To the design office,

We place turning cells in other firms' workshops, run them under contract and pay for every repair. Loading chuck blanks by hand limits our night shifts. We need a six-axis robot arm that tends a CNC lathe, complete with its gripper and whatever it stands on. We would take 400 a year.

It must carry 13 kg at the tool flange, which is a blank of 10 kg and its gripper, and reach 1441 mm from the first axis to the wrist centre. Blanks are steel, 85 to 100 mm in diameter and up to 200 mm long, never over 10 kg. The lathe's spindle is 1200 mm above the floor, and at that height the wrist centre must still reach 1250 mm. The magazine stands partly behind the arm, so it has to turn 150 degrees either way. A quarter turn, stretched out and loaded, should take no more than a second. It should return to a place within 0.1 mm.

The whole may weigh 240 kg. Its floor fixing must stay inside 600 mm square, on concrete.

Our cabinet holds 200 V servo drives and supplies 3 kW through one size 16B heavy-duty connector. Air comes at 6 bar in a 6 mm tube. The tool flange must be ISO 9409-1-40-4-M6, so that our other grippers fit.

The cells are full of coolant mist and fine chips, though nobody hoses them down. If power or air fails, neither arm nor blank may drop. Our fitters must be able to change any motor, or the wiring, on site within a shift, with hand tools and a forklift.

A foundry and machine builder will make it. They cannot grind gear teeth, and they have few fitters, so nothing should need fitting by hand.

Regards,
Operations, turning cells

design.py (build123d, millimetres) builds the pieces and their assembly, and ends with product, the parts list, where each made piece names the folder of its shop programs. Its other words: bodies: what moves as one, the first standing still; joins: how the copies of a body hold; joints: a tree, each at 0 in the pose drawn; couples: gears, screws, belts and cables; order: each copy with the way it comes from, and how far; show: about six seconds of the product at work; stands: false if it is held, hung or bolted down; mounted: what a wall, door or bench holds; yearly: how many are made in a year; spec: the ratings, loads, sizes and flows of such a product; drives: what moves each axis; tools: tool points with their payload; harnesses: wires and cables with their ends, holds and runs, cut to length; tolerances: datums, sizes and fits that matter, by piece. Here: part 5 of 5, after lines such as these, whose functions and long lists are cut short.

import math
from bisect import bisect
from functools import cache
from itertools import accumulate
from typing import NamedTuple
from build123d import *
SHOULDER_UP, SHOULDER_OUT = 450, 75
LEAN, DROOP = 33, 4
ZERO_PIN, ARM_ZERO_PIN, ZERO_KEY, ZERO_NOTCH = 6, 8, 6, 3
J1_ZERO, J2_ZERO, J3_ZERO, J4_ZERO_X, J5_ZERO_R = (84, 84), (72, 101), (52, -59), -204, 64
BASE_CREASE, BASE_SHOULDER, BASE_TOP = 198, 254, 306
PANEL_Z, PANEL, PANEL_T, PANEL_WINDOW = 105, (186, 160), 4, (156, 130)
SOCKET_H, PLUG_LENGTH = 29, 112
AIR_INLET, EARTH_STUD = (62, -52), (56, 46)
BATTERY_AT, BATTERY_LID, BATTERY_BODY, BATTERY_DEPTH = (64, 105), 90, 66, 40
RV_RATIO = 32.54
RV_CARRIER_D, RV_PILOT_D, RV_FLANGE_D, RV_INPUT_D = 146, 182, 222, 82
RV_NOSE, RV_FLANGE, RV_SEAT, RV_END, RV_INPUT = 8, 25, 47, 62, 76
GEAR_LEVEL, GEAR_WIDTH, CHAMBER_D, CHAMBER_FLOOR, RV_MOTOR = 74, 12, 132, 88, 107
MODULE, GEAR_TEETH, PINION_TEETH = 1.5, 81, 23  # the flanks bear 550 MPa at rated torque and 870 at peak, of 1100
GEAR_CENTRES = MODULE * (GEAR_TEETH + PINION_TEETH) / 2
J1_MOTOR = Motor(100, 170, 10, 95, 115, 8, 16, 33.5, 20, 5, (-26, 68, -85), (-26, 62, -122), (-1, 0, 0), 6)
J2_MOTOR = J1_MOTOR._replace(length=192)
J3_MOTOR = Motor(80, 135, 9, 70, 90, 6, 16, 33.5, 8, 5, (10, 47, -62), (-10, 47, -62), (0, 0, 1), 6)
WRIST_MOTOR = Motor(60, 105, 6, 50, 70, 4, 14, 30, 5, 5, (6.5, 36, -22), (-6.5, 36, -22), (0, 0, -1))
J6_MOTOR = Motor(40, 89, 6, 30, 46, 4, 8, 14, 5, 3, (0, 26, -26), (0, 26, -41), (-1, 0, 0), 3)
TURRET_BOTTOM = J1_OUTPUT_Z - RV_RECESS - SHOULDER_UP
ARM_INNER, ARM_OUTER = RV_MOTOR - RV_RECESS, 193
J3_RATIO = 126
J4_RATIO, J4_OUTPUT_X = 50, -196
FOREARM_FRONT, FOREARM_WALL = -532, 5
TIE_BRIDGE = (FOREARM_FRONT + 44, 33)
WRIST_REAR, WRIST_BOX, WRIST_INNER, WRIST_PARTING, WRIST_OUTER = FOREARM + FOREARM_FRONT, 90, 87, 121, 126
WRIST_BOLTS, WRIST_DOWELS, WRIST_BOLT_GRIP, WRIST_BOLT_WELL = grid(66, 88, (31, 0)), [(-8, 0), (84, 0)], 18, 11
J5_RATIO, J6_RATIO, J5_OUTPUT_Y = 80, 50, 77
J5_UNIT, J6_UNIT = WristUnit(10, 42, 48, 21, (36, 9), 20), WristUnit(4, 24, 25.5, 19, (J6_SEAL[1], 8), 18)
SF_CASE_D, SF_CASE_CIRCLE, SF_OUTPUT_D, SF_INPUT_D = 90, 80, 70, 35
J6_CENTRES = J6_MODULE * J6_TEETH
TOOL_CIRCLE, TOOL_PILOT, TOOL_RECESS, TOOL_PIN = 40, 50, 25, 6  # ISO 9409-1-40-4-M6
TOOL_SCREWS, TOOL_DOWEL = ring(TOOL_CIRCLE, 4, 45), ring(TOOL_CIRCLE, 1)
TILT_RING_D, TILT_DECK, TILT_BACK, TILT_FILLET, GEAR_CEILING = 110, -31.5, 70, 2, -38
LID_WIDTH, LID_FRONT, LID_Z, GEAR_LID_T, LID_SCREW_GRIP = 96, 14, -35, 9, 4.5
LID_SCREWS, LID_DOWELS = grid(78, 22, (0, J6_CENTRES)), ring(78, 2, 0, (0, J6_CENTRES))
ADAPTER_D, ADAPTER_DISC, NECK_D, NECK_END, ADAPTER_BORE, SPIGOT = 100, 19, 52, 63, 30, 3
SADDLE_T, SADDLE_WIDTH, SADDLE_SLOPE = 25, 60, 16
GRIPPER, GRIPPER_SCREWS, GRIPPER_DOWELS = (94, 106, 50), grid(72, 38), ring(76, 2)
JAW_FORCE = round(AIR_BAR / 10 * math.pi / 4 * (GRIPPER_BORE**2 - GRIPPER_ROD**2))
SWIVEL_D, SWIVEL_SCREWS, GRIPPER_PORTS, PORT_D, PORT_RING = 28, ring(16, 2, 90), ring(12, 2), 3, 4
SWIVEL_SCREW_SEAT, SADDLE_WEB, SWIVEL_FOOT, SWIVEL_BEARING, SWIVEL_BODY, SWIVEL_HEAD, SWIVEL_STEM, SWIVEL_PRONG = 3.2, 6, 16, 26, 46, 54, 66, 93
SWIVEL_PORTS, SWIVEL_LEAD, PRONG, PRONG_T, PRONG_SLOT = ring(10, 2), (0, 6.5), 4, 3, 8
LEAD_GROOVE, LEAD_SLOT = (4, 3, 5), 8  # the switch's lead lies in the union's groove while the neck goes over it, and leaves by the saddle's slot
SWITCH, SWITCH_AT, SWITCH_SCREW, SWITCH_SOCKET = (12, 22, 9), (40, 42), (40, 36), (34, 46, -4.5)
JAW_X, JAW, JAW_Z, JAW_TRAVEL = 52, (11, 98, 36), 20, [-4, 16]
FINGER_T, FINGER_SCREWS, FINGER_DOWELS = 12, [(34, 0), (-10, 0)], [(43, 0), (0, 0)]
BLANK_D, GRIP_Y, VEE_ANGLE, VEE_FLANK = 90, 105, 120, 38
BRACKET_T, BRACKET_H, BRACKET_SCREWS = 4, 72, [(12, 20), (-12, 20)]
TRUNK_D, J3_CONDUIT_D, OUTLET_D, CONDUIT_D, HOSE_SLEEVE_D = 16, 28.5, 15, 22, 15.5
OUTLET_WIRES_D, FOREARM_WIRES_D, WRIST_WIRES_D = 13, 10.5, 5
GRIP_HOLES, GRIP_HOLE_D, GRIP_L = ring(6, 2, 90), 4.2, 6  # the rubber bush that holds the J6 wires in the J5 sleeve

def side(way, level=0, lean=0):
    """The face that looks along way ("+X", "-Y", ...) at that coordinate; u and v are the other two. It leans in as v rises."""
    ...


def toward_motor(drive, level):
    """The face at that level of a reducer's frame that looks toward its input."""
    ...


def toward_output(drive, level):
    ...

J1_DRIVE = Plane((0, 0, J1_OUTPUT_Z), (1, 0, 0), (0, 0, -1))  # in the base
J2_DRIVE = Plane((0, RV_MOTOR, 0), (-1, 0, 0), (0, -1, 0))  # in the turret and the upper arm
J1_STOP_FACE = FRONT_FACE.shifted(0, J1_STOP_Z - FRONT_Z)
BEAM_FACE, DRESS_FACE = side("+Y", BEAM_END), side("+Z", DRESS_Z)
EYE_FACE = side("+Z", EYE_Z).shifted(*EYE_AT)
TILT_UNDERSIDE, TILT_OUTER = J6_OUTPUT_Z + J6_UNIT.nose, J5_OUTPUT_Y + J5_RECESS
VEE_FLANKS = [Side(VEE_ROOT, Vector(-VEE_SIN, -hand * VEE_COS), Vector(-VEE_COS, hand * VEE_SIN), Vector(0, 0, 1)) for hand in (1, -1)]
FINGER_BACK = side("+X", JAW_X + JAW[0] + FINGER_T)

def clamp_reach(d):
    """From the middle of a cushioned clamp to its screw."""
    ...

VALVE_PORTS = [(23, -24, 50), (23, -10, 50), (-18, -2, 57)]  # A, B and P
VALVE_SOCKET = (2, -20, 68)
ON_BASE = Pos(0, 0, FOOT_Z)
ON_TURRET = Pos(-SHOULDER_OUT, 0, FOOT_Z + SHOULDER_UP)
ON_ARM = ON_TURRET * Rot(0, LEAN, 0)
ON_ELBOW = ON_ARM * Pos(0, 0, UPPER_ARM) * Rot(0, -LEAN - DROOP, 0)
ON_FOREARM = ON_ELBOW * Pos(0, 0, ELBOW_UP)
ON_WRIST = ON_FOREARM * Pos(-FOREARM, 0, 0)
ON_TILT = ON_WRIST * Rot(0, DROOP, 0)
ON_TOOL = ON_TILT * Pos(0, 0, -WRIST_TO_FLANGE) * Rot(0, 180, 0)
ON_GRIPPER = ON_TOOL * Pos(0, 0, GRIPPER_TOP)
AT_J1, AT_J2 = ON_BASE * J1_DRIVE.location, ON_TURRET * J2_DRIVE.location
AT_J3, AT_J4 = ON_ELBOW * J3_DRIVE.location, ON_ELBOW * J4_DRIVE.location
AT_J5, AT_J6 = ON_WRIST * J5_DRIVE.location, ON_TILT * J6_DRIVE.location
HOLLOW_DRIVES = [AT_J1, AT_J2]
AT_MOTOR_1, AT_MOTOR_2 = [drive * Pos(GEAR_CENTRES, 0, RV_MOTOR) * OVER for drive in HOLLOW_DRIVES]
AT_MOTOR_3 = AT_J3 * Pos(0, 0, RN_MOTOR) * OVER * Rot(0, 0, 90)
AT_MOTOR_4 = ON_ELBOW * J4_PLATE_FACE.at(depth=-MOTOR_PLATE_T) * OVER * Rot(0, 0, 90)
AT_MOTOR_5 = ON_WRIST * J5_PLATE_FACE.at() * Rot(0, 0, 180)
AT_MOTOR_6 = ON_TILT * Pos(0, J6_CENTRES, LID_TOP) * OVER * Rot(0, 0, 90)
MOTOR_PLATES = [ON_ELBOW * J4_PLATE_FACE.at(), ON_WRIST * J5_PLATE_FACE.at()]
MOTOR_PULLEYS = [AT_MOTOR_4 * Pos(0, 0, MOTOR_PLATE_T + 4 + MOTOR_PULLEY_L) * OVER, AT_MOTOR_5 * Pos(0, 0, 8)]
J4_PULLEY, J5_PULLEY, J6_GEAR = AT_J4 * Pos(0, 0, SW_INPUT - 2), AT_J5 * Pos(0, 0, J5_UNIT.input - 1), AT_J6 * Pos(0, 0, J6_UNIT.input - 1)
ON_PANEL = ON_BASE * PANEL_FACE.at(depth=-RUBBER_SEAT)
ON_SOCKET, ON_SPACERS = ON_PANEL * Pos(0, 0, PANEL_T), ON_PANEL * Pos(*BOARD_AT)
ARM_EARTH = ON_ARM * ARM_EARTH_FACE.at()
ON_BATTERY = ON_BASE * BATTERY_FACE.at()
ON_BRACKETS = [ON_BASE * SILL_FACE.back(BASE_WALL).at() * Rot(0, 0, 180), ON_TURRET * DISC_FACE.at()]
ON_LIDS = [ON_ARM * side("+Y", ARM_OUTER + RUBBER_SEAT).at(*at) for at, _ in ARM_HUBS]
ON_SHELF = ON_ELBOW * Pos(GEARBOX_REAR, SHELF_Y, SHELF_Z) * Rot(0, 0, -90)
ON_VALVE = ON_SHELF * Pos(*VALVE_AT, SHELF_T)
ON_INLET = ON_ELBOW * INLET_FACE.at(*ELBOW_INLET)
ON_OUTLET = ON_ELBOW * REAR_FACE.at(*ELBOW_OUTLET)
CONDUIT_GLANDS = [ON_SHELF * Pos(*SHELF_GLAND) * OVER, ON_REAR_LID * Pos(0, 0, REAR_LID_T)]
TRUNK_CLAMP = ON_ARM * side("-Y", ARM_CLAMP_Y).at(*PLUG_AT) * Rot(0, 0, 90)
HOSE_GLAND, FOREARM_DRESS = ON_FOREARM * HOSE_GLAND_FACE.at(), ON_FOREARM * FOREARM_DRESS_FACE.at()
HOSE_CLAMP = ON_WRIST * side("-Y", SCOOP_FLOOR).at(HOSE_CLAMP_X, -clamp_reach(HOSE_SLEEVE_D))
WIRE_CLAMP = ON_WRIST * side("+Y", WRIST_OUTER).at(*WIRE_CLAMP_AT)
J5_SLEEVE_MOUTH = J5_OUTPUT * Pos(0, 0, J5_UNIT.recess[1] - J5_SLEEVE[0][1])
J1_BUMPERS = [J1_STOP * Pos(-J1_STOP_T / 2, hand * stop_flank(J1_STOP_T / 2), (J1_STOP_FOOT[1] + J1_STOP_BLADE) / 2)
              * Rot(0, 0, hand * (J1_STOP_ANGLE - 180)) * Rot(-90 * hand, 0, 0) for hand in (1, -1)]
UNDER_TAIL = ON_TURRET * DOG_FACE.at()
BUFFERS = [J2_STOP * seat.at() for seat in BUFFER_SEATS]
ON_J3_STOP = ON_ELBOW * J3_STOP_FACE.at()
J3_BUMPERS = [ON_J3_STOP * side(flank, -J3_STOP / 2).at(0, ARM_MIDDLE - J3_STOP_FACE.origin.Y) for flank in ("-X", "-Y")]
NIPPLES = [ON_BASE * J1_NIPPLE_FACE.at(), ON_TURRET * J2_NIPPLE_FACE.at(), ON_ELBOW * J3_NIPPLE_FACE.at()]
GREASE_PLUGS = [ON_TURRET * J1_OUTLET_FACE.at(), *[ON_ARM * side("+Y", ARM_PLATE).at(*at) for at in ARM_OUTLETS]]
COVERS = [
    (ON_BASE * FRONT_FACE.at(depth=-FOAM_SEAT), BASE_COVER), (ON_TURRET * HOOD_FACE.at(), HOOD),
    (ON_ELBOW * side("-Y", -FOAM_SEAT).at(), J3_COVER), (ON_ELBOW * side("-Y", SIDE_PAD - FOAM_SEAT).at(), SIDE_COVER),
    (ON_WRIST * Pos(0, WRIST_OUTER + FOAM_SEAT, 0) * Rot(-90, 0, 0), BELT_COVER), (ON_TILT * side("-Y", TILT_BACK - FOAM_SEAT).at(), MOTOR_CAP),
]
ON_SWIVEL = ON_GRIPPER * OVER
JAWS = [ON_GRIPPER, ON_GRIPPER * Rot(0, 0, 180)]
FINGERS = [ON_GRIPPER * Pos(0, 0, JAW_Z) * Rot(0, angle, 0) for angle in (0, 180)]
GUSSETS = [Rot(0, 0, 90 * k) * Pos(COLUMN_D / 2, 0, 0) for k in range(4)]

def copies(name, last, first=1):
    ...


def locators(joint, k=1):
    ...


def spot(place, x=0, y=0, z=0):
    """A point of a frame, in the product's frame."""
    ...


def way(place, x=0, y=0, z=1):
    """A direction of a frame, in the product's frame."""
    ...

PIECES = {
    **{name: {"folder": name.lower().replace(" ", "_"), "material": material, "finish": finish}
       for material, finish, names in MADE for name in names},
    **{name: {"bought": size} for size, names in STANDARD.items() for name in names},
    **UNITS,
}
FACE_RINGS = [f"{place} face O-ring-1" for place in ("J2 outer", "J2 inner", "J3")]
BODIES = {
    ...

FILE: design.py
    "elbow": [
        "Elbow housing-1", "J3 reducer case-1", "J3 O-ring-1", *copies("J3 case screw", 16), "J3 motor-1", "Motor O-ring-3",
        *copies("J3 motor screw", 4), "Grease nipple-3", "J3 stop-1", *copies("J3 bumper", 2), *copies("J3 stop screw", 2), "Rear lid-1",
        "Rear lid gasket-1", "Motor cover gasket-1", "Side cover gasket-1", "Breather-1", "J4 plate O-ring-1", "J4 motor O-ring-1",
        *copies("Rear lid screw, thread lock", 4), "Valve shelf-1", *copies("Shelf screw, thread lock", 2), "Valve-1", *copies("Valve screw", 2), "Inlet gland-1",
        "J3 conduit-1", "Inlet potting-1", "Outlet potting-1", *copies("Conduit potting", 2),
        "Outlet gland-1", *copies("Conduit gland", 2), "J4 reducer hub-1", *copies("J4 hub screw", 12), "J4 belt-1", "Wrist motor-1",
        "Motor plate-1", *copies("Wrist motor screw", 4), *copies("Motor plate screw, thread lock", 4), "Elbow motor cover-1", "Elbow side cover-1",
        *copies("Cover screw", 13, 8),
    ],
    "J3 rotor": ["J3 rotor-1", "J3 input gear-1", "J3 gear screw, thread lock-1"],
    "J4 input": ["J4 wave generator-1", "J4 pulley-1", *copies("J4 pulley screw, thread lock", 4)],
    "J4 rotor": ["Wrist rotor-1", "Motor pulley-1", "Pulley set screw, thread lock-1"],
    "forearm": [
        "Forearm-1", "J4 reducer ring-1", *copies("J4 ring screw", 12), "J4 sleeve-1", "Hose strap-1", "Hose band-1", "Hose gland-1",
        "Hose clamp-1", "Wire clamp-1", *copies("Bolt plug", 2), "Wrist O-ring-1", "Belt cover gasket-1", "Dress screw, thread lock-3",
        *copies("Clamp screw, thread lock", 2), "Wrist housing-1", *locators("Wrist"), *copies("Wrist bolt", 4), "J5 reducer case-1",
        *copies("J5 case screw", 8), "J5 belt-1", "Wrist motor-2", "Motor plate-2", *copies("Wrist motor screw", 8, 5),
        *copies("Motor plate screw, thread lock", 8, 5), "Belt cover-1", *copies("Cover screw", 17, 14),
    ],
    "J5 input": ["J5 wave generator-1", "J5 pulley-1", *copies("J5 pulley screw, thread lock", 4)],
    "J5 rotor": ["Wrist rotor-2", "Motor pulley-2", "Pulley set screw, thread lock-2"],
    "tilting body": [
        "Tilting body-1", "J5 reducer output-1", *copies("J5 output screw", 8), "J6 reducer case-1", "Gear lid-1", *locators("Lid"),
        *copies("J6 case screw", 5), *copies("J6 sunk case screw", 2), "J5 sleeve-1", "Wire grip-1", "J6 sleeve-1", "Swivel stem-1", "J6 motor-1", *copies("J6 motor screw", 4),
        *copies("Gear lid screw, thread lock", 4), "Motor cap-1", *copies("Cover screw", 19, 18), "Motor cap gasket-1", "Motor cap sill-1", "Wrist O-ring-2",
        "Gear lid O-ring-1", "J6 motor O-ring-1", *copies("J6 grease plug", 2), *copies("J5 sleeve screw, thread lock", 3),
    ],
    "J6 input": ["J6 wave generator-1", "J6 gear-1", *copies("J6 gear screw, thread lock", 4)],
    "J6 rotor": ["J6 rotor-1", "J6 pinion-1", "J6 pinion washer-1", "J6 pinion screw, thread lock-1"],
    "flange": [
        "Tool flange-1", "J6 reducer output-1", *copies("Flange screw, thread lock", 8), "Gripper adapter-1", *locators("Tool"),
        "Gripper saddle-1", *copies("Tool screw", 4), "Gripper body-1", "Swivel body-1", *copies("Gripper screw", 4), *locators("Gripper"),
        "J6 lip seal-1", "Holding valve-1", *copies("Port O-ring", 6), *copies("Swivel screw, thread lock", 2), "Jaw switch-1",
        "Switch screw, thread lock-1",
    ],
    **{name: [f"Gripper jaw-{k}", f"Finger-{k}", *locators("Finger", k), *copies("Finger screw", 2 * k, 2 * k - 1), *copies("Grip pad", 4 * k, 4 * k - 3)]
       for k, name in enumerate(("front jaw", "rear jaw"), 1)},
}

JOINS = [
    *[["Column-1", other, "weld"] for other in ["Floor plate-1", "Top plate-1", *copies("Lower gusset", 4), *copies("Upper gusset", 4)]],  # MAG fillets
    *[[copy, "Floor plate-1", "weld"] for copy in copies("Lower gusset", 4)],
    *[[copy, "Top plate-1", "weld"] for copy in copies("Upper gusset", 4)],
    *[[f"{piece}-{k}", seat, "press"] for k, housing in ((1, "Base-1"), (2, "Turret-1")) for piece, seat in (
        ("Cable sleeve", f"J{k} reducer carrier-1"), ("Bearing inner ring", f"Centre gear-{k}"), ("Lip seal", housing))],
    *[[pin, seat, "press"] for joint, seat in (
        ("Foot", "Top plate-1"), ("Wrist", "Forearm-1"), ("Lid", "Tilting body-1"), ("Tool", "Gripper adapter-1"),
        ("Gripper", "Gripper saddle-1")) for pin in locators(joint)],
    *[[pin, f"Finger-{k}", "press"] for k in (1, 2) for pin in locators("Finger", k)],
    *[[pad, f"{joint} stop-1", "glue"] for joint in ("J1", "J3") for pad in copies(f"{joint} bumper", 2)],
    *[[plug, "Wrist housing-1", "press"] for plug in copies("Bolt plug", 2)],
    ["Cable liner-1", "Turret-1", "press"],
    ["J6 lip seal-1", "J6 reducer output-1", "press"],
    ["Motor cap sill-1", "Gear lid-1", "glue"],  # the foam is self-adhesive
    ["Core plug-1", "Upper arm-1", "press"],  # and its bead lies behind the wall
    ["J4 sleeve-1", "Forearm-1", "press"],  # and the reducer shuts its collar in
    ["J6 sleeve-1", "Tilting body-1", "press"],
    ["Wire grip-1", "J5 sleeve-1", "press"],
    *[[f"{place} potting-{k}", f"{place} gland-{k}", "press"] for place, k in (("Inlet", 1), ("Outlet", 1), ("Conduit", 1), ("Conduit", 2))],
    ["J3 conduit-1", "Inlet gland-1", "press"],  # a gland's seal grips all round, and its cap nut tightens it
    ["Hose strap-1", "Forearm-1", "tie"],
    ["Hose band-1", "Forearm-1", "tie"],
]


def hinge(name, on, moves, place, travel=None, pose=0, axis=(0, 0, 1)):
    """travel counts from the upright pose; pose is the angle as drawn."""
    joint = {"name": name, "type": "hinge", "on": on, "moves": moves, "at": spot(place), "axis": way(place, *axis)}
    return {**joint, "range": [end - pose for end in travel]} if travel else joint


# The ranges are the bare arm's; the stops of J1 to J3 lie just past them. With this gripper and pedestal the controller
# keeps J5 within 125 degrees of straight, and the tool off the column and the floor
JOINTS = [
    hinge("J1", "base", "turret", AT_J1, (-170, 170), axis=(0, 0, -1)),
    hinge("J2", "turret", "upper arm", AT_J2, (-90, 145), -LEAN),
    hinge("J3", "upper arm", "elbow", AT_J3, (-70, 200), -LEAN - DROOP, (0, 0, -1)),
    hinge("J4", "elbow", "forearm", AT_J4, (-190, 190)),
    hinge("J5", "forearm", "tilting body", AT_J5, (-140, 140), DROOP - 90),
    hinge("J6", "tilting body", "flange", AT_J6, (-450, 450)),
    *[hinge(name, on, name, place) for name, on, place in (
        ("J1 input", "base", AT_J1 * Pos(0, 0, RV_INPUT)), ("J1 rotor", "base", AT_MOTOR_1),
        ("J2 input", "turret", AT_J2 * Pos(0, 0, RV_INPUT)), ("J2 rotor", "turret", AT_MOTOR_2), ("J3 rotor", "elbow", AT_MOTOR_3),
        ("J4 input", "elbow", J4_PULLEY), ("J4 rotor", "elbow", AT_MOTOR_4), ("J5 input", "forearm", J5_PULLEY),
        ("J5 rotor", "forearm", AT_MOTOR_5), ("J6 input", "tilting body", J6_GEAR), ("J6 rotor", "tilting body", AT_MOTOR_6))],
    *[{"name": name, "type": "slide", "on": "flange", "moves": body, "at": spot(place, JAW_X), "axis": way(place, 1, 0, 0), "range": JAW_TRAVEL}
      for name, body, place in zip(("grip", "grip follower"), ("front jaw", "rear jaw"), JAWS)],
]


def reducer_stage(follows, drive, ratio, between):
    return {"follows": follows, "drive": drive, "ratio": ratio, "between": between, "unit": True}


COUPLES = [
    reducer_stage("J1 input", "J1", -RV_RATIO, ["Hollow reducer input-1", "J1 reducer carrier-1"]),
    reducer_stage("J2 input", "J2", RV_RATIO, ["Hollow reducer input-2", "J2 reducer carrier-1"]),
    *[{"follows": f"J{k} rotor", "drive": f"J{k} input", "ratio": GEAR_TEETH / PINION_TEETH, "between": [f"Pinion-{k}", f"Centre gear-{k}"]}
      for k in (1, 2)],
    reducer_stage("J3 rotor", "J3", -J3_RATIO, ["J3 input gear-1", "J3 reducer carrier-1"]),
    reducer_stage("J4 input", "J4", -J4_RATIO, ["J4 wave generator-1", "J4 reducer ring-1"]),
    {"follows": "J4 rotor", "drive": "J4 input", "between": ["Motor pulley-1", "J4 pulley-1"], "belt": "J4 belt-1"},
    reducer_stage("J5 input", "J5", -J5_RATIO, ["J5 wave generator-1", "J5 reducer output-1"]),
    {"follows": "J5 rotor", "drive": "J5 input", "between": ["Motor pulley-2", "J5 pulley-1"], "belt": "J5 belt-1"},
    reducer_stage("J6 input", "J6", -J6_RATIO, ["J6 wave generator-1", "J6 reducer output-1"]),
    {"follows": "J6 rotor", "drive": "J6 input", "ratio": 1, "between": ["J6 pinion-1", "J6 gear-1"]},
    reducer_stage("grip follower", "grip", 1, ["Gripper jaw-2", "Gripper jaw-1"]),
]

# Torques at the joints: motor x ratio x 0.8 (cycloidal) or 0.68 (strain wave), or the reducer's limit if that is lower
DRIVES = [
    {"joint": joint, "by": by, "rated": rated, "peak": peak, "speed": speed, "brake": True}
    for joint, by, rated, peak, speed in (
        ("J1", ["J1 motor-1", "J1 rotor-1"], 440, 1225, 260), ("J2", ["J2 motor-1", "J2 rotor-1"], 490, 1225, 240),
        ("J3", ["J3 motor-1", "J3 rotor-1"], 245, 612, 260), ("J4", ["Wrist motor-1", "Wrist rotor-1"], 34, 100, 430),
        ("J5", ["Wrist motor-2", "Wrist rotor-2"], 34, 74, 450), ("J6", ["J6 motor-1", "J6 rotor-1"], 11, 33, 720))
] + [{"joint": "grip", "by": ["Gripper body-1", "Gripper jaw-1"], "rated": 2 * JAW_FORCE, "peak": 2 * JAW_FORCE, "speed": 100}]
# The grip is rated for both cylinders. Each jaw closes with 686 N; in the vees, at a friction of 0.3, that holds 475 N along the blank


# ---------------------------------------------------------------- Tolerances

def close_holes(face, spots, d, position=0.02, size="H7"):
    return [{"at": [round(v, 3) for v in face.point(*at, 2)], "d": d, "size": size, "position": position} for at in spots]


def gear_centres(drive):
    """The pilots of reducer and motor, which set the backlash between centre gear and pinion."""
    return (close_holes(toward_output(drive, RV_SEAT), [(0, 0)], RV_PILOT_D, 0.04)
            + close_holes(toward_motor(drive, RV_MOTOR), [(GEAR_CENTRES, 0)], J1_MOTOR.pilot, 0.04))

TOLERANCES = {
    name: {"general": "ISO 2768-mK", "features": features} for name, features in {
        "Base": gear_centres(J1_DRIVE) + close_holes(side("+Z", BASE_TOP), [J1_ZERO], ZERO_PIN, 0.05),
        "Turret": gear_centres(J2_DRIVE) + close_holes(side("-Z", TURRET_BOTTOM), [(SHOULDER_OUT, 0)], RV_CARRIER_D, 0.05),
        "Upper arm": close_holes(side("-Y", ARM_INNER), [(0, 0)], RV_CARRIER_D, 0.05),
        "Forearm": close_holes(side("-X", FOREARM_FRONT), WRIST_DOWELS, 4),
        "Wrist housing": close_holes(side("+X", WRIST_REAR), WRIST_DOWELS, 4, size="H8"),
        "Tilting body": close_holes(side("+Z", LID_Z), LID_DOWELS, 4) + close_holes(side("-Z", TILT_UNDERSIDE), [(0, 0)], SF_CASE_D)
        + close_holes(side("+Z", TILT_DECK), [(0, 0)], J6_UNIT.sleeve_hole),
        "Gear lid": close_holes(side("+Z", GEAR_LID_T), LID_DOWELS, 4, size="H8")
        + close_holes(side("+Z", GEAR_LID_T), [(0, J6_CENTRES)], J6_MOTOR.pilot),
        "Gripper saddle": close_holes(side("+Z", SADDLE_T), GRIPPER_DOWELS, 4),
        "Finger": close_holes(FINGER_BACK, FINGER_DOWELS, 4),
        "Tool flange": close_holes(side("-Z"), TOOL_DOWEL, TOOL_PIN),
        "Gripper adapter": close_holes(side("-Z", SPIGOT), TOOL_DOWEL, TOOL_PIN),
    }.items()
}


# ---------------------------------------------------------------- Order of assembly

def put(names, place=None, sense=1, travel=90, **more):
    """A step: the copies come in along z of that place, from its + or - side."""
    step = {"put": [names] if isinstance(names, str) else names, **more}
    return {**step, "from": way(place, z=sense), "travel": travel} if place else step


def group(name, *steps):
    return {"group": name, "steps": list(steps)}


def hollow_reducer(k):
    parts = [f"Hollow reducer case-{k}", f"J{k} reducer carrier-1", f"Hollow reducer input-{k}"]
    return put(parts), put(f"Cable sleeve-{k}", HOLLOW_DRIVES[k - 1], -1, 120)


def centre_gear(k):
    drive = HOLLOW_DRIVES[k - 1]
    return (put(f"Centre gear-{k}", drive), put(copies("Centre gear screw, thread lock", 6 * k, 6 * k - 5), drive),
            put([f"Bearing inner ring-{k}", f"Bearing outer ring-{k}"], drive))


def main_motor(k):
    drive = HOLLOW_DRIVES[k - 1]
    return (group(f"J{k} motor", put([f"J{k} motor-1", f"J{k} rotor-1"]),
                  *[put(f"{piece}-{k}", drive, -1) for piece in ("Pinion", "Pinion washer", "Pinion screw, thread lock")]),
            put(f"Grease nipple-{k}", NIPPLES[k - 1], 1, 230), put(f"Motor O-ring-{k}", drive, 1, 230),
            put(f"@J{k} motor", drive, 1, 270), put(copies("Main motor screw", 4 * k, 4 * k - 3), drive, 1, 250))


def belt_motor(k, motor, *seals):
    plate = MOTOR_PLATES[k - 1]
    return (group(f"belt motor {k}", put([f"Wrist motor-{k}", f"Wrist rotor-{k}"]), *[put(name, motor) for name in (*seals, f"Motor plate-{k}")],
                  put(copies("Wrist motor screw", 4 * k, 4 * k - 3), motor, -1, 120), put(f"Motor pulley-{k}", motor),
                  put(f"Pulley set screw, thread lock-{k}", MOTOR_PULLEYS[k - 1] * side("-X").at())),
            put(f"@belt motor {k}", plate, 1, 260), put(copies("Motor plate screw, thread lock", 4 * k, 4 * k - 3), plate, 1, 220))


FLOOR = Pos(0, 0, 0)
ORDER = [
    put("Floor plate-1"), put("Column-1", FLOOR), put("Top plate-1", FLOOR),
    *[put([f"Lower gusset-{k}", f"Upper gusset-{k}"], at * Rot(0, 90, 0), 1, 160) for k, at in enumerate(GUSSETS, 1)],
    put(copies("Anchor", 4), FLOOR, 1, 450), put(copies("Washer M16", 4), FLOOR, 1, 450), put(copies("Anchor nut", 4), FLOOR, 1, 450),
    put(locators("Foot"), FLOOR),

    group("J1 reducer", *hollow_reducer(1)),
    group("turret", put("Turret-1"), put("J1 dog-1", UNDER_TAIL), put(copies("J1 dog screw", 2), UNDER_TAIL),
          put("Cable liner-1", AT_J1), put("Grease plug-1", GREASE_PLUGS[0], 1, 280), put("@J1 reducer", AT_J1),
          put(copies("J1 carrier screw", 9), AT_J1, 1, 140), *centre_gear(1)),
    group("base", put("Base-1"), put("Lip seal-1", AT_J1, -1, 110), put("Reducer O-ring-1", AT_J1, -1), put("@turret", AT_J1, -1, 120),
          put(copies("J1 case screw", 8), AT_J1, 1, 300), *main_motor(1),
          put("Harness bracket-1", path=[[30, 0, 0], [0, 0, -100]]), put(copies("Sill screw", 2), ON_BRACKETS[0], -1),
          put(copies("Sill nut", 2), path=[[30, 0, -0.5], [0, 0, -100]])),
    put("@base", FLOOR), put(copies("Washer M16", 8, 5), FLOOR, 1, 600), put(copies("Foot bolt", 4), FLOOR, 1, 650),

    put("Lip seal-2", AT_J2, -1, 200), put("Reducer O-ring-2", AT_J2, -1, 200), group("J2 reducer", *hollow_reducer(2), *centre_gear(2)),
    put("@J2 reducer", AT_J2, -1, 260), put(copies("J2 case screw", 8), AT_J2, -1, 220), *main_motor(2),
    group("J2 stop", put("J2 stop plate-1"), *[put(names, at) for k, at in enumerate(BUFFERS, 1)
                                               for names in (f"Stop buffer-{k}", copies("Buffer screw, thread lock", 2 * k, 2 * k - 1))]),
    put("@J2 stop", AT_J2, -1, 130), put(copies("J2 stop screw", 3), AT_J2, -1, 130),
    group("J1 stop", put("J1 stop-1"), *[put(f"J1 bumper-{k}", at) for k, at in enumerate(J1_BUMPERS, 1)]),
    put("@J1 stop", J1_STOP_FACE.at(), 1, 130), put(copies("J1 stop screw", 2), J1_STOP_FACE.at(), 1, 150),
    put("Eye bolt-1", EYE_FACE.at()), put(copies("Dress screw, thread lock", 2), DRESS_FACE.at()),
    put("Harness bracket-2", ON_BRACKETS[1], 1, 280), put(copies("Bracket screw, thread lock", 2), ON_BRACKETS[1], 1, 280),
    group("upper arm", put("Upper arm-1"), put(FACE_RINGS, AT_J2)),
    put("@upper arm", AT_J2, -1, 160), *[put(copies(f"J2 carrier {part}", 9), AT_J2, -1, 170) for part in ("washer", "screw")],

    group("J3 motor", put(["J3 motor-1", "J3 rotor-1"]), put("J3 input gear-1", AT_J3, -1), put("J3 gear screw, thread lock-1", AT_J3, -1)),
    group("J3 stop", put("J3 stop-1"), *[put(f"J3 bumper-{k}", at) for k, at in enumerate(J3_BUMPERS, 1)]),
    group("elbow", put("Elbow housing-1"), put("J3 O-ring-1", AT_J3, -1), put(["J3 reducer case-1", "J3 reducer carrier-1"], AT_J3, -1),
          put(copies("J3 case screw", 16), AT_J3, -1), put("Motor O-ring-3", AT_J3, 1, 120), put("@J3 motor", AT_J3, 1, 180),
          put(copies("J3 motor screw", 4), AT_J3, 1, 160), put("@J3 stop", ON_J3_STOP), put(copies("J3 stop screw", 2), ON_J3_STOP, 1, 120),
          put("Grease nipple-3", NIPPLES[2]), put("Breather-1", AT_J3), put("Inlet gland-1", ON_INLET)),
    put("@elbow", AT_J3, 1, 400), *[put(copies(f"J3 carrier {part}", 9), AT_J3, -1, 170) for part in ("washer", "screw")],
    put("Earth lock washer-2", ARM_EARTH, 1, 120), put("Earth screw-1", ARM_EARTH, 1, 120),
    put(copies("Grease plug", 3, 2), ARM_EARTH, 1, 140), put(["Shoulder lid gasket-1", "Elbow lid gasket-1"], ARM_EARTH),

    group("forearm", put("Forearm-1"), put("J4 sleeve-1", AT_J4), put(["J4 reducer ring-1", "J4 reducer hub-1", "J4 wave generator-1"], AT_J4, 1, 110),
          put(copies("J4 ring screw", 12), AT_J4, 1, 110), put(locators("Wrist"), AT_J4, -1), put("Dress screw, thread lock-3", FOREARM_DRESS)),
    put("@forearm", AT_J4, -1, 160), put(copies("J4 hub screw", 12), AT_J4, 1, 280), put("J4 pulley-1", AT_J4, 1, 280),
    put(copies("J4 pulley screw, thread lock", 4), AT_J4, 1, 280),
    put("J4 belt-1", in_place="wound"),  # the endless belt is looped on, and its motor is put into the loop
    put("J4 plate O-ring-1", AT_J4, 1, 220), *belt_motor(1, AT_MOTOR_4, "J4 motor O-ring-1"),
    *[put(name, path=[way(AT_J4, z=8), way(ON_ELBOW, z=190)]) for name in ("Rear lid gasket-1", "Rear lid-1")],
    put(copies("Rear lid screw, thread lock", 4), AT_J4, 1, 220), put("Conduit gland-2", AT_J4, 1, 220),
    group("shelf", put("Valve shelf-1"), put("Conduit gland-1", ON_SHELF, -1)), put("@shelf", AT_J4, 1, 220),
    put(copies("Shelf screw, thread lock", 2), AT_J4, 1, 220), put("Valve-1", ON_SHELF, 1, 260), put(copies("Valve screw", 2), ON_SHELF, 1, 260),

    group("connector plate", put("Connector plate-1"), put("Socket-1", ON_PANEL), put(copies("Socket screw", 4), ON_PANEL),
          put("Air union-1", ON_PANEL), put("Union nut-1", ON_PANEL, -1),
          put("Earth stud-1", ON_PANEL), put("Earth lock washer-1", ON_PANEL, -1), put("Earth nut-1", ON_PANEL, -1),
          put(copies("Board spacer", 4), ON_PANEL, -1), put(copies("Board screw", 4), ON_PANEL),
          put("Battery board-1", ON_PANEL, -1), put(copies("Board screw", 8, 5), ON_PANEL, -1)),
    # The harness is crimped into the socket before the plate is screwed on
    put("Connector gasket-1", ON_PANEL), put("@connector plate", ON_PANEL), put(copies("Connector plate screw, thread lock", 6), ON_PANEL),
    put("Battery box-1", ON_BATTERY, 1, 150), put(copies("Battery box screw", 2), ON_BATTERY, 1, 120),
    put("Trunk clamp-1", path=[way(TRUNK_CLAMP, 0, -11, 12), way(TRUNK_CLAMP, z=100)]), put("Trunk clamp screw, thread lock-1", TRUNK_CLAMP, 1, 300),
    put("Hose gland-1", HOSE_GLAND, 1, 140),
    # The harnesses come from the bench with their plugs, conduits and cast pottings; the split gland is closed round its potting and screwed in
    put(["Inlet potting-1", *copies("Conduit potting", 2)], in_place="poured"),
    group("J3 conduit", put("J3 conduit-1"), put("Grommet-1", ON_LIDS[1], -1)), put("@J3 conduit", ON_INLET, 1, 140),
    put("Outlet gland-1", path=[way(AT_J4, z=12), way(ON_ELBOW, 0, -100, 100)]), put("Outlet potting-1", in_place="poured"),

    group("J5 reducer", put(["J5 reducer case-1", "J5 reducer output-1", "J5 wave generator-1"]), put("Wrist O-ring-1", AT_J5, -1)),
    group("wrist", put("Wrist housing-1"), put("@J5 reducer", AT_J5, -1, 150),
          put(copies("J5 case screw", 8), AT_J5), put("J5 pulley-1", AT_J5), put(copies("J5 pulley screw, thread lock", 4), AT_J5),
          put("J5 sleeve-1", AT_J5, -1, 150), put(copies("J5 sleeve screw, thread lock", 3), AT_J5, -1, 150)),
    put("@wrist", AT_J4, -1), put(copies("Wrist bolt", 4), AT_J4, -1, 250), put(copies("Bolt plug", 2), AT_J4, -1, 160),
    *belt_motor(2, AT_MOTOR_5),
    put("J5 belt-1", in_place="wound"),  # the endless belt is looped on with the motor plate slid in
    put("Tilting body-1", AT_J5, -1, 200), put(copies("J5 output screw", 8), AT_J5, -1, 200), put(locators("Lid"), AT_J6, 1, 120),
    put("Wire grip-1", AT_J5, -1, 200),
    group("J6 reducer", put(["J6 reducer case-1", "J6 reducer output-1", "J6 wave generator-1"]), put("J6 gear-1", AT_J6),
          put(copies("J6 gear screw, thread lock", 4), AT_J6), put("Wrist O-ring-2", AT_J6, -1)),
    put("J6 sleeve-1", AT_J6, 1, 160), put(copies("J6 grease plug", 2), AT_J6, 1, 130),
    put("@J6 reducer", AT_J6, -1), put(copies("J6 case screw", 5) + copies("J6 sunk case screw", 2), AT_J6, 1, 130),
    group("J6 motor", put(["J6 motor-1", "J6 rotor-1"]), put("J6 motor O-ring-1", AT_J6, -1), put("Gear lid-1", AT_J6, -1),
          put(copies("J6 motor screw", 4), AT_J6, 1, 100),
          *[put(f"J6 {piece}-1", AT_J6, -1) for piece in ("pinion", "pinion washer", "pinion screw, thread lock")]),
    put("Gear lid O-ring-1", AT_J6, 1, 120), put("@J6 motor", AT_J6, 1, 140), put(copies("Gear lid screw, thread lock", 4), AT_J6, 1, 130),
    put("J6 lip seal-1", AT_J6, -1),  # over a thimble, which covers the sleeve's slot
    put("Tool flange-1", AT_J6, -1), put(copies("Flange screw, thread lock", 8), AT_J6, -1),
    put("Hose clamp-1", HOSE_CLAMP), put("Clamp screw, thread lock-1", HOSE_CLAMP),
    put("Wire clamp-1", WIRE_CLAMP), put("Clamp screw, thread lock-2", WIRE_CLAMP),

    # The union is plugged to hoses and lead under the bare flange, and its prong is set into the sleeve's slot; the neck then goes over it
    group("union", put(["Swivel body-1", "Swivel stem-1"]), put(copies("Port O-ring", 6, 5), ON_TOOL)), put("@union", ON_TOOL),
    group("adapter", put("Gripper adapter-1"), put("Tool diamond pin-1", ON_TOOL, -1), put("Tool dowel-1", ON_TOOL)),
    group("saddle", put("Gripper saddle-1"), put(locators("Gripper"), ON_TOOL), put(copies("Port O-ring", 4, 3), ON_SWIVEL),
          put("Holding valve-1", ON_SWIVEL)),
    put("@adapter", ON_TOOL), put("@saddle", ON_TOOL), put(copies("Tool screw", 4), ON_TOOL, 1, 110),
    put(copies("Swivel screw, thread lock", 2), ON_TOOL), put(copies("Port O-ring", 2), ON_TOOL),
    group("gripper", put(["Gripper body-1", *copies("Gripper jaw", 2)]), put("Jaw switch-1", ON_SWIVEL), put("Switch screw, thread lock-1", ON_SWIVEL)),
    put("@gripper", ON_TOOL), put(copies("Gripper screw", 4), ON_TOOL),
    *[group(f"finger {k}", put(f"Finger-{k}"), put(locators("Finger", k), at * FINGER_BACK.at(), -1),
            *[put(copies("Grip pad", 4 * k + n, 4 * k + n - 1), at * flank.at()) for n, flank in zip((-2, 0), VEE_FLANKS)])
      for k, at in enumerate(FINGERS, 1)],
    *[put(names, at * FINGER_BACK.at()) for k, at in enumerate(FINGERS, 1) for names in (f"@finger {k}", copies("Finger screw", 2 * k, 2 * k - 1))],

    put(["Hose strap-1", "Hose band-1"], in_place="wound"), put("Core plug-1", TRUNK_CLAMP),
    *[put(f"Elbow lid-{k}", ON_LIDS[1] * side("+Y").at(), sense) for k, sense in ((1, 1), (2, -1))],
    put("Shoulder lid-1", ON_LIDS[0]), put(copies("Lid screw, thread lock", 10), ON_LIDS[0]),
    *[put(f"{name} cover gasket-1", COVERS[k][0], 1, 220) for name, k in (("Base", 0), ("Motor", 2), ("Side", 3), ("Belt", 4))],
    put("Motor cap gasket-1", ON_TILT, 1, 120), put("Motor cap sill-1", ON_TILT, 1, 120),
    *[step for name, (place, cover), last in zip(
        ("Base cover", "Shoulder hood", "Elbow motor cover", "Elbow side cover", "Belt cover"), COVERS,
        accumulate(len(cover.screws) for _, cover in COVERS))
      for step in (put(f"{name}-1", place, 1, 220), put(copies("Cover screw", last, last + 1 - len(cover.screws)), place, 1, 240))],
    put("Motor cap-1", ON_TILT, 1, 120), put(copies("Cover screw", 19, 18), COVERS[-1][0]),
    put("Plug-1", ON_PANEL),
]

# ---------------------------------------------------------------- Wiring
# The controller stands in a cabinet of its own, with the six servo drivers, the brake relays, the fuses and the stop circuit,
# which cuts the drivers and lets the brakes fall. One cable reaches the base, at X1 (Socket-1).
#   200 V three-phase, drivers 1 and 2 -> X1.1 to 6, the 40 A insert -> motors J1 and J2: 8 and 9.5 A, peaks of 24 and 29 A
#   200 V three-phase, drivers 3 to 6 -> X1.7 to 18, the 10 A insert -> motors J3 to J6: 5, 1.6, 1.6 and 1 A
#   24 V 4 A, brake relays 1 to 6 -> X1.19 to 30 -> holding brakes J1 to J6: 0.8, 0.8, 0.45, 0.3, 0.3 and 0.25 A
#   5 V 0.9 A, RS-485 and screen, encoder inputs 1 to 6 -> X1.32 to 61, the signal insert -> absolute encoders J1 to J6
#   24 V 0.1 A, digital output 1 -> X1.62 and 63 -> coil of the gripper's valve
#   24 V 20 mA, digital inputs 1 and 2 -> X1.64 to 67 -> slip ring in the rotary union -> jaw switch
#   Earth -> the leading contact of X1's frame, X1.72 -> each motor and the link that carries it, a stud in the base, a screw in the upper arm
#   3.6 V 0.4 mA, battery box -> battery board -> turn counters of the six encoders
#   Air at 6 bar, air union -> valve -> rotary union -> holding valve -> cylinders; the jaws stay shut without current or air
# All wires and cores are insulated for 600 V. Encoder data, their back-up supply and the jaw switch run inside screens; the switch's is earthed in the base, the encoders' go on through X1.
# The harness parts at keyed plug pairs behind the elbow's side cover. Every plug passes the holes on its way, so each harness is changed whole.

def hold(place, at=(0, 0, 0), along=(0, 0, 1), **how):
    return {**how, "at": spot(place, *at), "along": way(place, *along)}


def clamped(by, place, d, **when):
    return hold(place, (0, clamp_reach(d), d / 2 + 2), (1, 0, 0), by=by, **when)


def end(on, by, place, at=(0, 0, 0), out=(0, 0, 1), **more):
    return {"on": on, "by": by, "at": spot(place, *at), "out": way(place, *out), **more}


def led(place, *points):
    return [spot(place, *point) for point in points]


def covered(cover, *via):
    return {"via": list(via), "cover": cover}


SERVOS = [  # copy, place, motor, power plug, encoder plug, wire, amps of the motor and of its brake
    ("J1 motor-1", AT_MOTOR_1, J1_MOTOR, "M23 6", "M12 8", "AWG14", 8, 0.8),
    ("J2 motor-1", AT_MOTOR_2, J2_MOTOR, "M23 6", "M12 8", "AWG14", 9.5, 0.8),
    ("J3 motor-1", AT_MOTOR_3, J3_MOTOR, "Mini-Fit 2x3", "Micro-Fit 2x4", "AWG18", 5, 0.45),
    ("Wrist motor-1", AT_MOTOR_4, WRIST_MOTOR, "push-pull 6", "push-pull 7", "AWG20", 1.6, 0.3),
    ("Wrist motor-2", AT_MOTOR_5, WRIST_MOTOR, "push-pull 6", "push-pull 7", "AWG20", 1.6, 0.3),
    ("J6 motor-1", AT_MOTOR_6, J6_MOTOR, "Micro-Fit 2x3", "JST GH 7", "AWG20", 1, 0.25),
]
PHASES = [("U", "red"), ("V", "white"), ("W", "black")]
ENCODER_CORES = [("5V", "red", 0.15), ("0V", "black", 0.15), ("SD+", "blue", 0.02), ("SD-", "violet", 0.02), ("SCREEN", "grey", 0)]
SWITCH_CORES = [("SW_24V", "brown"), ("JAWS_OPEN", "white"), ("SW_0V", "blue"), ("BLANK_HELD", "black")]
ROBOT_WIRE = "PTFE flex 600 V"
ENCODER_CABLE, SWITCH_CABLE = [{"kind": f"{cores}x0.14 PTFE 600 V screened robot cable, twisted pairs", "d": d} for cores, d in ((6, 4.2), (4, 3.6))]
ELBOW_PLUGS = {  # housing, and x and z in the elbow
    **{f"J{axis} {kind}": (housing, x, z) for axis, x in ((4, -156), (5, -172), (6, -188))
       for kind, housing, z in (("power", "Micro-Fit 2x3", 101), ("signals", "Nano-Fit 2x4", 86))},
    "gripper signals": ("Nano-Fit 2x4", -176, 71), "air reducer": ("fitting", -158, 71),
}
MOTOR_ENDS, WIRES, CABLES = [{}, {}], [[], []], [[], []]  # before the elbow's plugs, and beyond them
FREE_PINS = {name: iter(range(1, 50)) for name in (*ELBOW_PLUGS, "base strip", "J5 strip", "hose strip")}


def next_pin(name):
    return f"{name}.{next(FREE_PINS[name])}"


def legs(start, goal, plug):
    """A conductor's two ends in each harness: it takes the next free pin of that plug pair."""
    if not plug:
        return [(start, goal)]
    pin = next_pin(plug)
    return [(start, pin), (pin, goal)]


def wire(net, start, goal, size, amps, plug=None):
    for wires, ends in zip(WIRES, legs(start, goal, plug)):
        wires.append([net, *ends, size, amps])


def screened(cable, cores, plug, strip=None):
    """Cores are (net, from, to, colour, amps). They leave the jacket in the base, and at that strip, beyond which they flex as fine single wires."""
    ways = []
    for net, start, goal, colour, amps in cores:
        first, last, size = next_pin("base strip"), next_pin(strip) if strip else goal, f"AWG26 {ROBOT_WIRE} {colour}"
        WIRES[0].append([net, start, first, size, amps])
        if strip and goal:
            WIRES[1].append([net, last, goal, size, amps])
        ways.append([[pin.split(".") for pin in leg] for leg in legs(first, last, plug)])
    for cables, ends in zip(CABLES, zip(*ways)):
        cables.append({**cable, "from": ends[0][0][0], "to": ends[0][1][0],
                       "cores": [[net, start[1], goal[1], colour, amps] for (net, _, _, colour, amps), (start, goal) in zip(cores, ends)]})


for axis, (copy, place, motor, power_plug, encoder_plug, gauge, amps, brake_amps) in enumerate(SERVOS, 1):
    power, encoder = f"motor{axis}", f"encoder{axis}"
    power_pair, signal_pair = [axis > 3 and f"J{axis} {kind}" for kind in ("power", "signals")]
    for name, plug, mouth in ((power, power_plug, motor.power_socket), (encoder, encoder_plug, motor.encoder_socket)):
        row = way(place, *Vector(motor.plug_way).cross(Vector(0, 1, 0)))
        MOTOR_ENDS[axis > 3][name] = end(copy, plug, place, mouth, motor.plug_way, row=row)
    for pin, (phase, colour) in enumerate(PHASES, 1):
        wire(f"{phase}{axis}", f"X1.{3 * axis - 3 + pin}", f"{power}.{pin}", f"{gauge} {ROBOT_WIRE} {colour}", amps, power_pair)
    wire("PE", "earth splice.1", f"{power}.4", f"{gauge} {ROBOT_WIRE} green-yellow", 0, power_pair)
    for pin, (pole, colour) in enumerate((("+", "yellow"), ("-", "grey")), 1):
        wire(f"BRAKE{axis}{pole}", f"X1.{16 + 2 * axis + pin}", f"{power}.{4 + pin}", f"AWG26 {ROBOT_WIRE} {colour}", brake_amps, power_pair)
    data = [(f"E{axis}_{net}", f"X1.{26 + 5 * axis + pin}", f"{encoder}.{pin}", *core) for pin, (net, *core) in enumerate(ENCODER_CORES, 1)]
    backup = [(f"BAT{axis}", f"backup.{2 * axis - 1}", f"{encoder}.6", "orange", 0.001), ("GND", f"backup.{2 * axis}", f"{encoder}.7", "brown", 0.001)]
    screened(ENCODER_CABLE, data + backup, signal_pair, axis == 6 and "J5 strip")
for pin, (net, colour) in enumerate((("VALVE+", "red"), ("VALVE-", "blue")), 1):
    wire(net, f"X1.{61 + pin}", f"coil.{pin}", f"AWG26 {ROBOT_WIRE} {colour}", 0.1, "gripper signals")
screened(SWITCH_CABLE, [(net, f"X1.{63 + pin}", f"slip ring.{pin}", colour, 0.02) for pin, (net, colour) in enumerate(SWITCH_CORES, 1)]
         + [("PE", "earth splice.1", None, "grey", 0)], "gripper signals", "hose strip")
for goal, gauge in (("X1.72", "AWG14"), ("earth.1", "AWG14"), ("arm earth.1", "AWG18")):
    wire("PE", "earth splice.1", goal, f"{gauge} {ROBOT_WIRE} green-yellow", 0)


def elbow_plugs(other, sense):
    return {name: {"by": housing, "body": "elbow", "at": spot(ON_ELBOW, x, -4, z), "out": way(ON_ELBOW, 0, sense, 0), "row": way(ON_ELBOW, 1, 0, 0),
                   "mates": f"{other}.{name}", "keyed": "by the housing's key and colour"} for name, (housing, x, z) in ELBOW_PLUGS.items()}


INWARD, ALONG_X = (0, 0, -1), (1, 0, 0)
ARM_HARNESS = {
    "name": "Arm",
    "after": "Hose gland-1",  # clamps, glands and earth screws that are there by then are tightened on it
    "ends": {
        **MOTOR_ENDS[0],
        **elbow_plugs("Forearm", 1),
        "X1": end("Connector plate-1", "heavy-duty 72", ON_SOCKET, (0, 0, -8), INWARD, drawn="Socket-1", amps=10),
        "backup": {"board": "Battery board-1", "ref": "J2"},
        "earth": end("Earth stud-1", "ring M4", ON_PANEL, (*EARTH_STUD, -0.5), (0, -1, 0), row=way(ON_PANEL, *INWARD)),
        "arm earth": end("Earth screw-1", "ring M4", ARM_EARTH, (0, 0, 0.5), (0, -1, 0), row=way(ARM_EARTH)),
        "air": end("Air union-1", "fitting", ON_PANEL, (*AIR_INLET, PANEL_T - 18), INWARD),
        "earth splice": hold(ON_BASE, (140, 92, 128), by="splice"),
        "base strip": hold(ON_BASE, (128, 52, 96), (-0.3, 1, -0.2), by="strip"),
    },
    "holds": {
        "base fork": hold(ON_BASE, (90, 108, 75), ALONG_X),
        "J1 fork": hold(ON_BASE, (-85, 82, 84), ALONG_X),
        "base tie": hold(ON_BRACKETS[0], (0, -9, 46), tie="Harness bracket-1"),
        "turret tie": hold(ON_BRACKETS[1], (-15, -9, BRACKET_H - 6), ALONG_X, tie="Harness bracket-2"),
        "arm clamp": clamped("Trunk clamp-1", TRUNK_CLAMP, TRUNK_D),
        "inlet": hold(ON_INLET, (0, 0, -1.5), by="Inlet potting-1"),
    },
    "runs": [
        ["X1", 82, "base strip", 78, "base fork"],
        ["air", 100, *led(ON_BASE, (128, 84, 62)), "base fork"],
        ["earth", 65, "earth splice", 85, "base fork"],
        covered("braid", "backup", 140, *led(ON_BASE, (142, -40, 74), (134, 5, 76)), "base strip"),
        covered("ties", "base fork", 185, *led(ON_BASE, (0, 106, 75)), "J1 fork"),
        ["J1 fork", 90, "motor1"],
        ["J1 fork", 105, "encoder1"],
        covered("ties", "J1 fork", 205, *led(ON_BASE, (-130, 76, 84), (-162, 40, 80), (-132, 4, 75)), "base tie"),
        covered("sleeve", "base tie", 680, *led(ON_BASE, (-22, 0, 95), (0, 0, 160), (0, 0, 210), (0, 0, 320), (8, -12, 372), (50, -18, 406),
                                             (105, -14, 416), (147, -55, 415), (105, -97, 412)), "turret tie"),
        covered("sleeve", "turret tie", 260, *led(ON_TURRET, (150, -112, -20), (142, -100, 30), (80, -86, 66)), "motor2"),
        covered("sleeve", "turret tie", 295, *led(ON_TURRET, (155, -120, -22), (148, -124, 30), (80, -122, 60)), "encoder2"),
        covered("sleeve", "turret tie", 845, *led(ON_TURRET, (50, -90, -22), (4, -45, -2), (0, 0, 0), (0, 105, 0)),
                *led(ON_ARM, (2, 145, 14), (8, 160, 60), (35, 152, 200), (48, 152, 380)), "arm clamp"),
        ["arm clamp", 140, *led(ON_ARM, (14, 140, 570)), "arm earth"],
        covered("sleeve", "arm clamp", 602, *led(ON_ARM, (20, 150, 575), (6, 158, 625), (0, 200, 640)),
                *led(ON_ELBOW, (-26, 272, 10), (-88, 299, 34), (-150, 272, 58), (-176, 205, 68), (-176, 140, 68)), "inlet"),
        covered("braid", "inlet", 222, *led(ON_ELBOW, (-160, 22, 48), (-120, 14, 14), (-70, 14, 12)), "motor3"),
        ["inlet", 227, *led(ON_ELBOW, (-162, 24, 44), (-120, 20, 2), (-72, 16, -6)), "encoder3"],
        *[["inlet", length, plug] for plug, length in zip(ELBOW_PLUGS, (85, 80, 80, 74, 85, 75, 70, 81))],
    ],
    "wires": WIRES[0],
    "cables": CABLES[0] + [{"kind": "PU hose 6x4", "d": 6, "from": "air", "to": "air reducer"}],
}
FOREARM_HARNESS = {
    "name": "Forearm",
    "after": "Hose gland-1",
    "ends": {
        **MOTOR_ENDS[1],
        **elbow_plugs("Arm", -1),
        "coil": end("Valve-1", "M8 3", ON_VALVE, VALVE_SOCKET, exit=way(ON_VALVE, 0, -1, 0)),
        "valveP": end("Valve-1", "fitting", ON_VALVE, VALVE_PORTS[2], (0, -1, 0)),
        **{f"valve{port}": end("Valve-1", "fitting", ON_VALVE, at, ALONG_X) for port, at in zip("AB", VALVE_PORTS)},
        **{f"gripper{port}": end("Swivel stem-1", "fitting", ON_SWIVEL, (*at, SWIVEL_STEM)) for port, at in zip("AB", SWIVEL_PORTS)},
        "slip ring": end("Swivel stem-1", "M5 4", ON_SWIVEL, (*SWIVEL_LEAD, SWIVEL_HEAD)),
        "J5 strip": hold(ON_WRIST, (110, 131, -35), (-1, 0.45, 0.15), by="strip", body="forearm"),
        "hose strip": clamped("strip", HOSE_CLAMP * Pos(30, 0, 0), HOSE_SLEEVE_D, body="forearm"),
    },
    "holds": {
        "elbow fork": hold(ON_ELBOW, (-137, -50, 113), (0.45, -0.1, 1)),
        "outlet": hold(ON_OUTLET, (0, 0, 4.5), by="Outlet potting-1"),
        "shelf gland": hold(CONDUIT_GLANDS[0], (0, 0, -1.5), by="Conduit potting-1"),
        "conduit start": hold(CONDUIT_GLANDS[0], (0, 0, 14.5), by="Conduit gland-1"),
        "conduit end": hold(CONDUIT_GLANDS[1], (0, 0, 14.5), by="Conduit gland-2"),
        "J4 gland": hold(CONDUIT_GLANDS[1], (0, 0, -1.5), by="Conduit potting-2"),
        "wrist tie": hold(ON_FOREARM, (*TIE_BRIDGE, 0), ALONG_X, tie="Forearm-1"),
        "wire clamp": clamped("Wire clamp-1", WIRE_CLAMP, WRIST_WIRES_D, after="Clamp screw, thread lock-2"),
        **{f"{kind} grip": hold(J5_SLEEVE_MOUTH, (*at, 2), by="Wire grip-1", after="Wire grip-1") for kind, at in zip(("power", "signal"), GRIP_HOLES)},
        "scoop gland": hold(HOSE_GLAND, (0, 0, 4.5), by="Hose gland-1"),
        "wrist clamp": clamped("Hose clamp-1", HOSE_CLAMP, HOSE_SLEEVE_D, after="@union"),
        "gripper fork": hold(ON_SWIVEL, (0, 0, SWIVEL_PRONG + 30)),
    },
    "runs": [
        *[[plug, length, "elbow fork"] for plug, length in zip(ELBOW_PLUGS, (50, 55, 60, 65, 75, 80, 80, 75))],
        covered("ties", "elbow fork", 64, "outlet"),
        covered("sleeve", "outlet", 145, *led(ON_ELBOW, (-40, -46, 168), (-12, -28, 162)), "motor4"),
        ["outlet", 175, *led(ON_ELBOW, (-40, -46, 172), (-4, -22, 168)), "encoder4"],
        ["outlet", 88, "valveP"],
        covered("sleeve", "outlet", 72, "coil"),
        covered("sleeve", "outlet", 170, *led(ON_ELBOW, (-60, -72, 152), (-50, -112, 138)), "shelf gland"),
        ["valveA", 80, "shelf gland"],
        ["valveB", 85, "shelf gland"],
        ["shelf gland", 16, "conduit start"],
        covered("conduit 16", "conduit start", 584, *led(ON_ELBOW, (-24, -128, 0), (10, -128, -22), (63, -127, -8), (128, -100, 25), (153, -60, 90),
                                                       (130, -20, 153), (70, 0, 189), (0, 0, 196)), "conduit end"),
        ["conduit end", 16, "J4 gland"],
        covered("sleeve", "J4 gland", 375, *led(ON_FOREARM, (-210, -5, 0), (-300, -12, -44), (-380, -37, -4)), "scoop gland"),
        covered("conduit 11", "scoop gland", 133, "hose strip", 30, "wrist clamp"),
        covered("braid", "J4 gland", 428, *led(ON_FOREARM, (-210, 4, 0), (-400, 20, 0)), "wrist tie"),
        ["wrist tie", 132, *led(ON_WRIST, (178, 30, 32), (140, 40, 39)), "motor5"],
        ["wrist tie", 118, *led(ON_WRIST, (178, 34, 32), (148, 42, 39)), "encoder5"],
        covered("ties", "wrist tie", 197, *led(ON_WRIST, (178, 35, -32), (140, 56, -39), (132, 108, -38)), "J5 strip"),
        covered("sleeve", "J5 strip", 25, "wire clamp"),
        covered("sleeve", "wire clamp", 175, *led(ON_WRIST, (46, 150, -30), (14, 163, -12), (0, 138, -3)), "power grip"),
        covered("grey braid", "wire clamp", 177, *led(ON_WRIST, (46, 150, -24), (12, 164, -4), (0, 140, 2)), "signal grip"),  # tinned copper: the screen goes on
        ["power grip", 50, "motor6"],
        ["signal grip", 56, "encoder6"],
        covered("sleeve", "wrist clamp", 182, *led(ON_WRIST, (70, -32, 12), (22, -16, 14), (0, 0, -28)), "gripper fork"),
        *[["gripper fork", 56, f"gripper{port}"] for port in "AB"],
        ["gripper fork", 45, "slip ring"],
    ],
    "wires": WIRES[1],
    "cables": CABLES[1] + [{"kind": "PU hose 4x2.5", "d": 4, "from": "air reducer", "to": "valveP"}] + [
        {"kind": "PU hose 4x2.5", "d": 4, "from": f"valve{port}", "to": f"gripper{port}"} for port in "AB"],
}
SWITCH_LEAD = {
    "name": "Switch lead",
    "after": "@union",
    "ends": {"slip ring": end("Swivel body-1", "lead", ON_GRIPPER, (0, SWIVEL_D / 2 - LEAD_GROOVE[1], -SWIVEL_FOOT - LEAD_GROOVE[2] / 2), (0, 1, 0)),
             "switch": end("Jaw switch-1", "M5 4", ON_GRIPPER, SWITCH_SOCKET, (-1, 0, 0), after="Gripper screw-1")},
    "runs": [covered("shrink", "slip ring", 46, "switch")],
    "wires": [[net, f"slip ring.{pin}", f"switch.{pin}", f"AWG26 flex {colour}", 0.02] for pin, (net, colour) in enumerate(SWITCH_CORES, 1)],
}
BATTERY_LEAD = {
    "name": "Battery lead",
    "after": "Hose gland-1",
    "ends": {"cells": end("Battery box-1", "lead", ON_BATTERY, (15, 22, -BATTERY_DEPTH), INWARD), "board": {"board": "Battery board-1", "ref": "J1"}},
    "runs": [covered("twisted", "cells", 150, *led(ON_BASE, (100, -78, 132), (136, -62, 132)), "board")],
    "wires": [["CELL", "cells.1", "board.1", "AWG24 red", 0.001], ["GND", "cells.2", "board.2", "AWG24 black", 0.001]],
}

ROBOT_CABLE = {  # from its plug down to the floor, and on toward the cabinet
    "name": "Robot cable",
    "ends": {"plug": end("Socket-1", "heavy-duty 72", ON_SOCKET, (0, 0, SOCKET_H + PLUG_LENGTH), drawn="Plug-1", amps=10),
             "cabinet": {"by": "open", "at": [720, 0, 12.5], "out": [-1, 0, 0]}},
    "runs": [["plug", 810, [405, 0, 475], [418, 0, 380], [447, 0, 163], [540, 0, 22], "cabinet"]],
    "cables": [{"kind": "hybrid robot cable for power and screened signals, ready-made", "d": 24, "from": "plug", "to": "cabinet", "amps": 9.5}],
}
HARNESSES = [ARM_HARNESS, FOREARM_HARNESS, SWITCH_LEAD, BATTERY_LEAD, ROBOT_CABLE]

product = {
    "name": "Six-axis industrial robot arm for machine tending, 13 kg, 1441 mm, with pedestal and gripper",
    "yearly": 400,
    "pieces": PIECES,
    "bodies": BODIES,
    "joins": JOINS,
    "joints": JOINTS,
    "couples": COUPLES,
    "drives": DRIVES,
    # Drives and wrist are sized for 13 kg on the flange: this payload, and the gripper's 3 kg
    "tools": [{"on": "Gripper body-1", "at": spot(ON_GRIPPER, 0, GRIP_Y, JAW_Z), "payload_kg": 10}],
    "order": ORDER,
    "harnesses": HARNESSES,
    "stands": False,
    "mounted": ["Floor plate-1", *copies("Anchor", 4)],
    "show": [
        {"move": {"J2": 78, "J3": 22, "J5": 56, "J6": 90, "grip": 16}, "seconds": 1.4},
        {"move": {"grip": 0}, "seconds": 0.4},
        {"move": {"J1": -40, "J2": 25, "J3": 15, "J5": 10, "J6": 0}, "seconds": 1.1},
        {"move": {"J1": -90, "J2": 62, "J3": 42, "J4": 90, "J5": 0, "J6": -90}, "seconds": 1.4},
        {"move": {"grip": 16}, "seconds": 0.4},
        {"move": {"J1": 0, "J2": 0, "J3": 0, "J4": 0, "J5": 0, "J6": 0, "grip": 0}, "seconds": 1.6},
    ],
    "tolerances": TOLERANCES,
    "spec": {"grams": 214000, "watts": 3000},
}
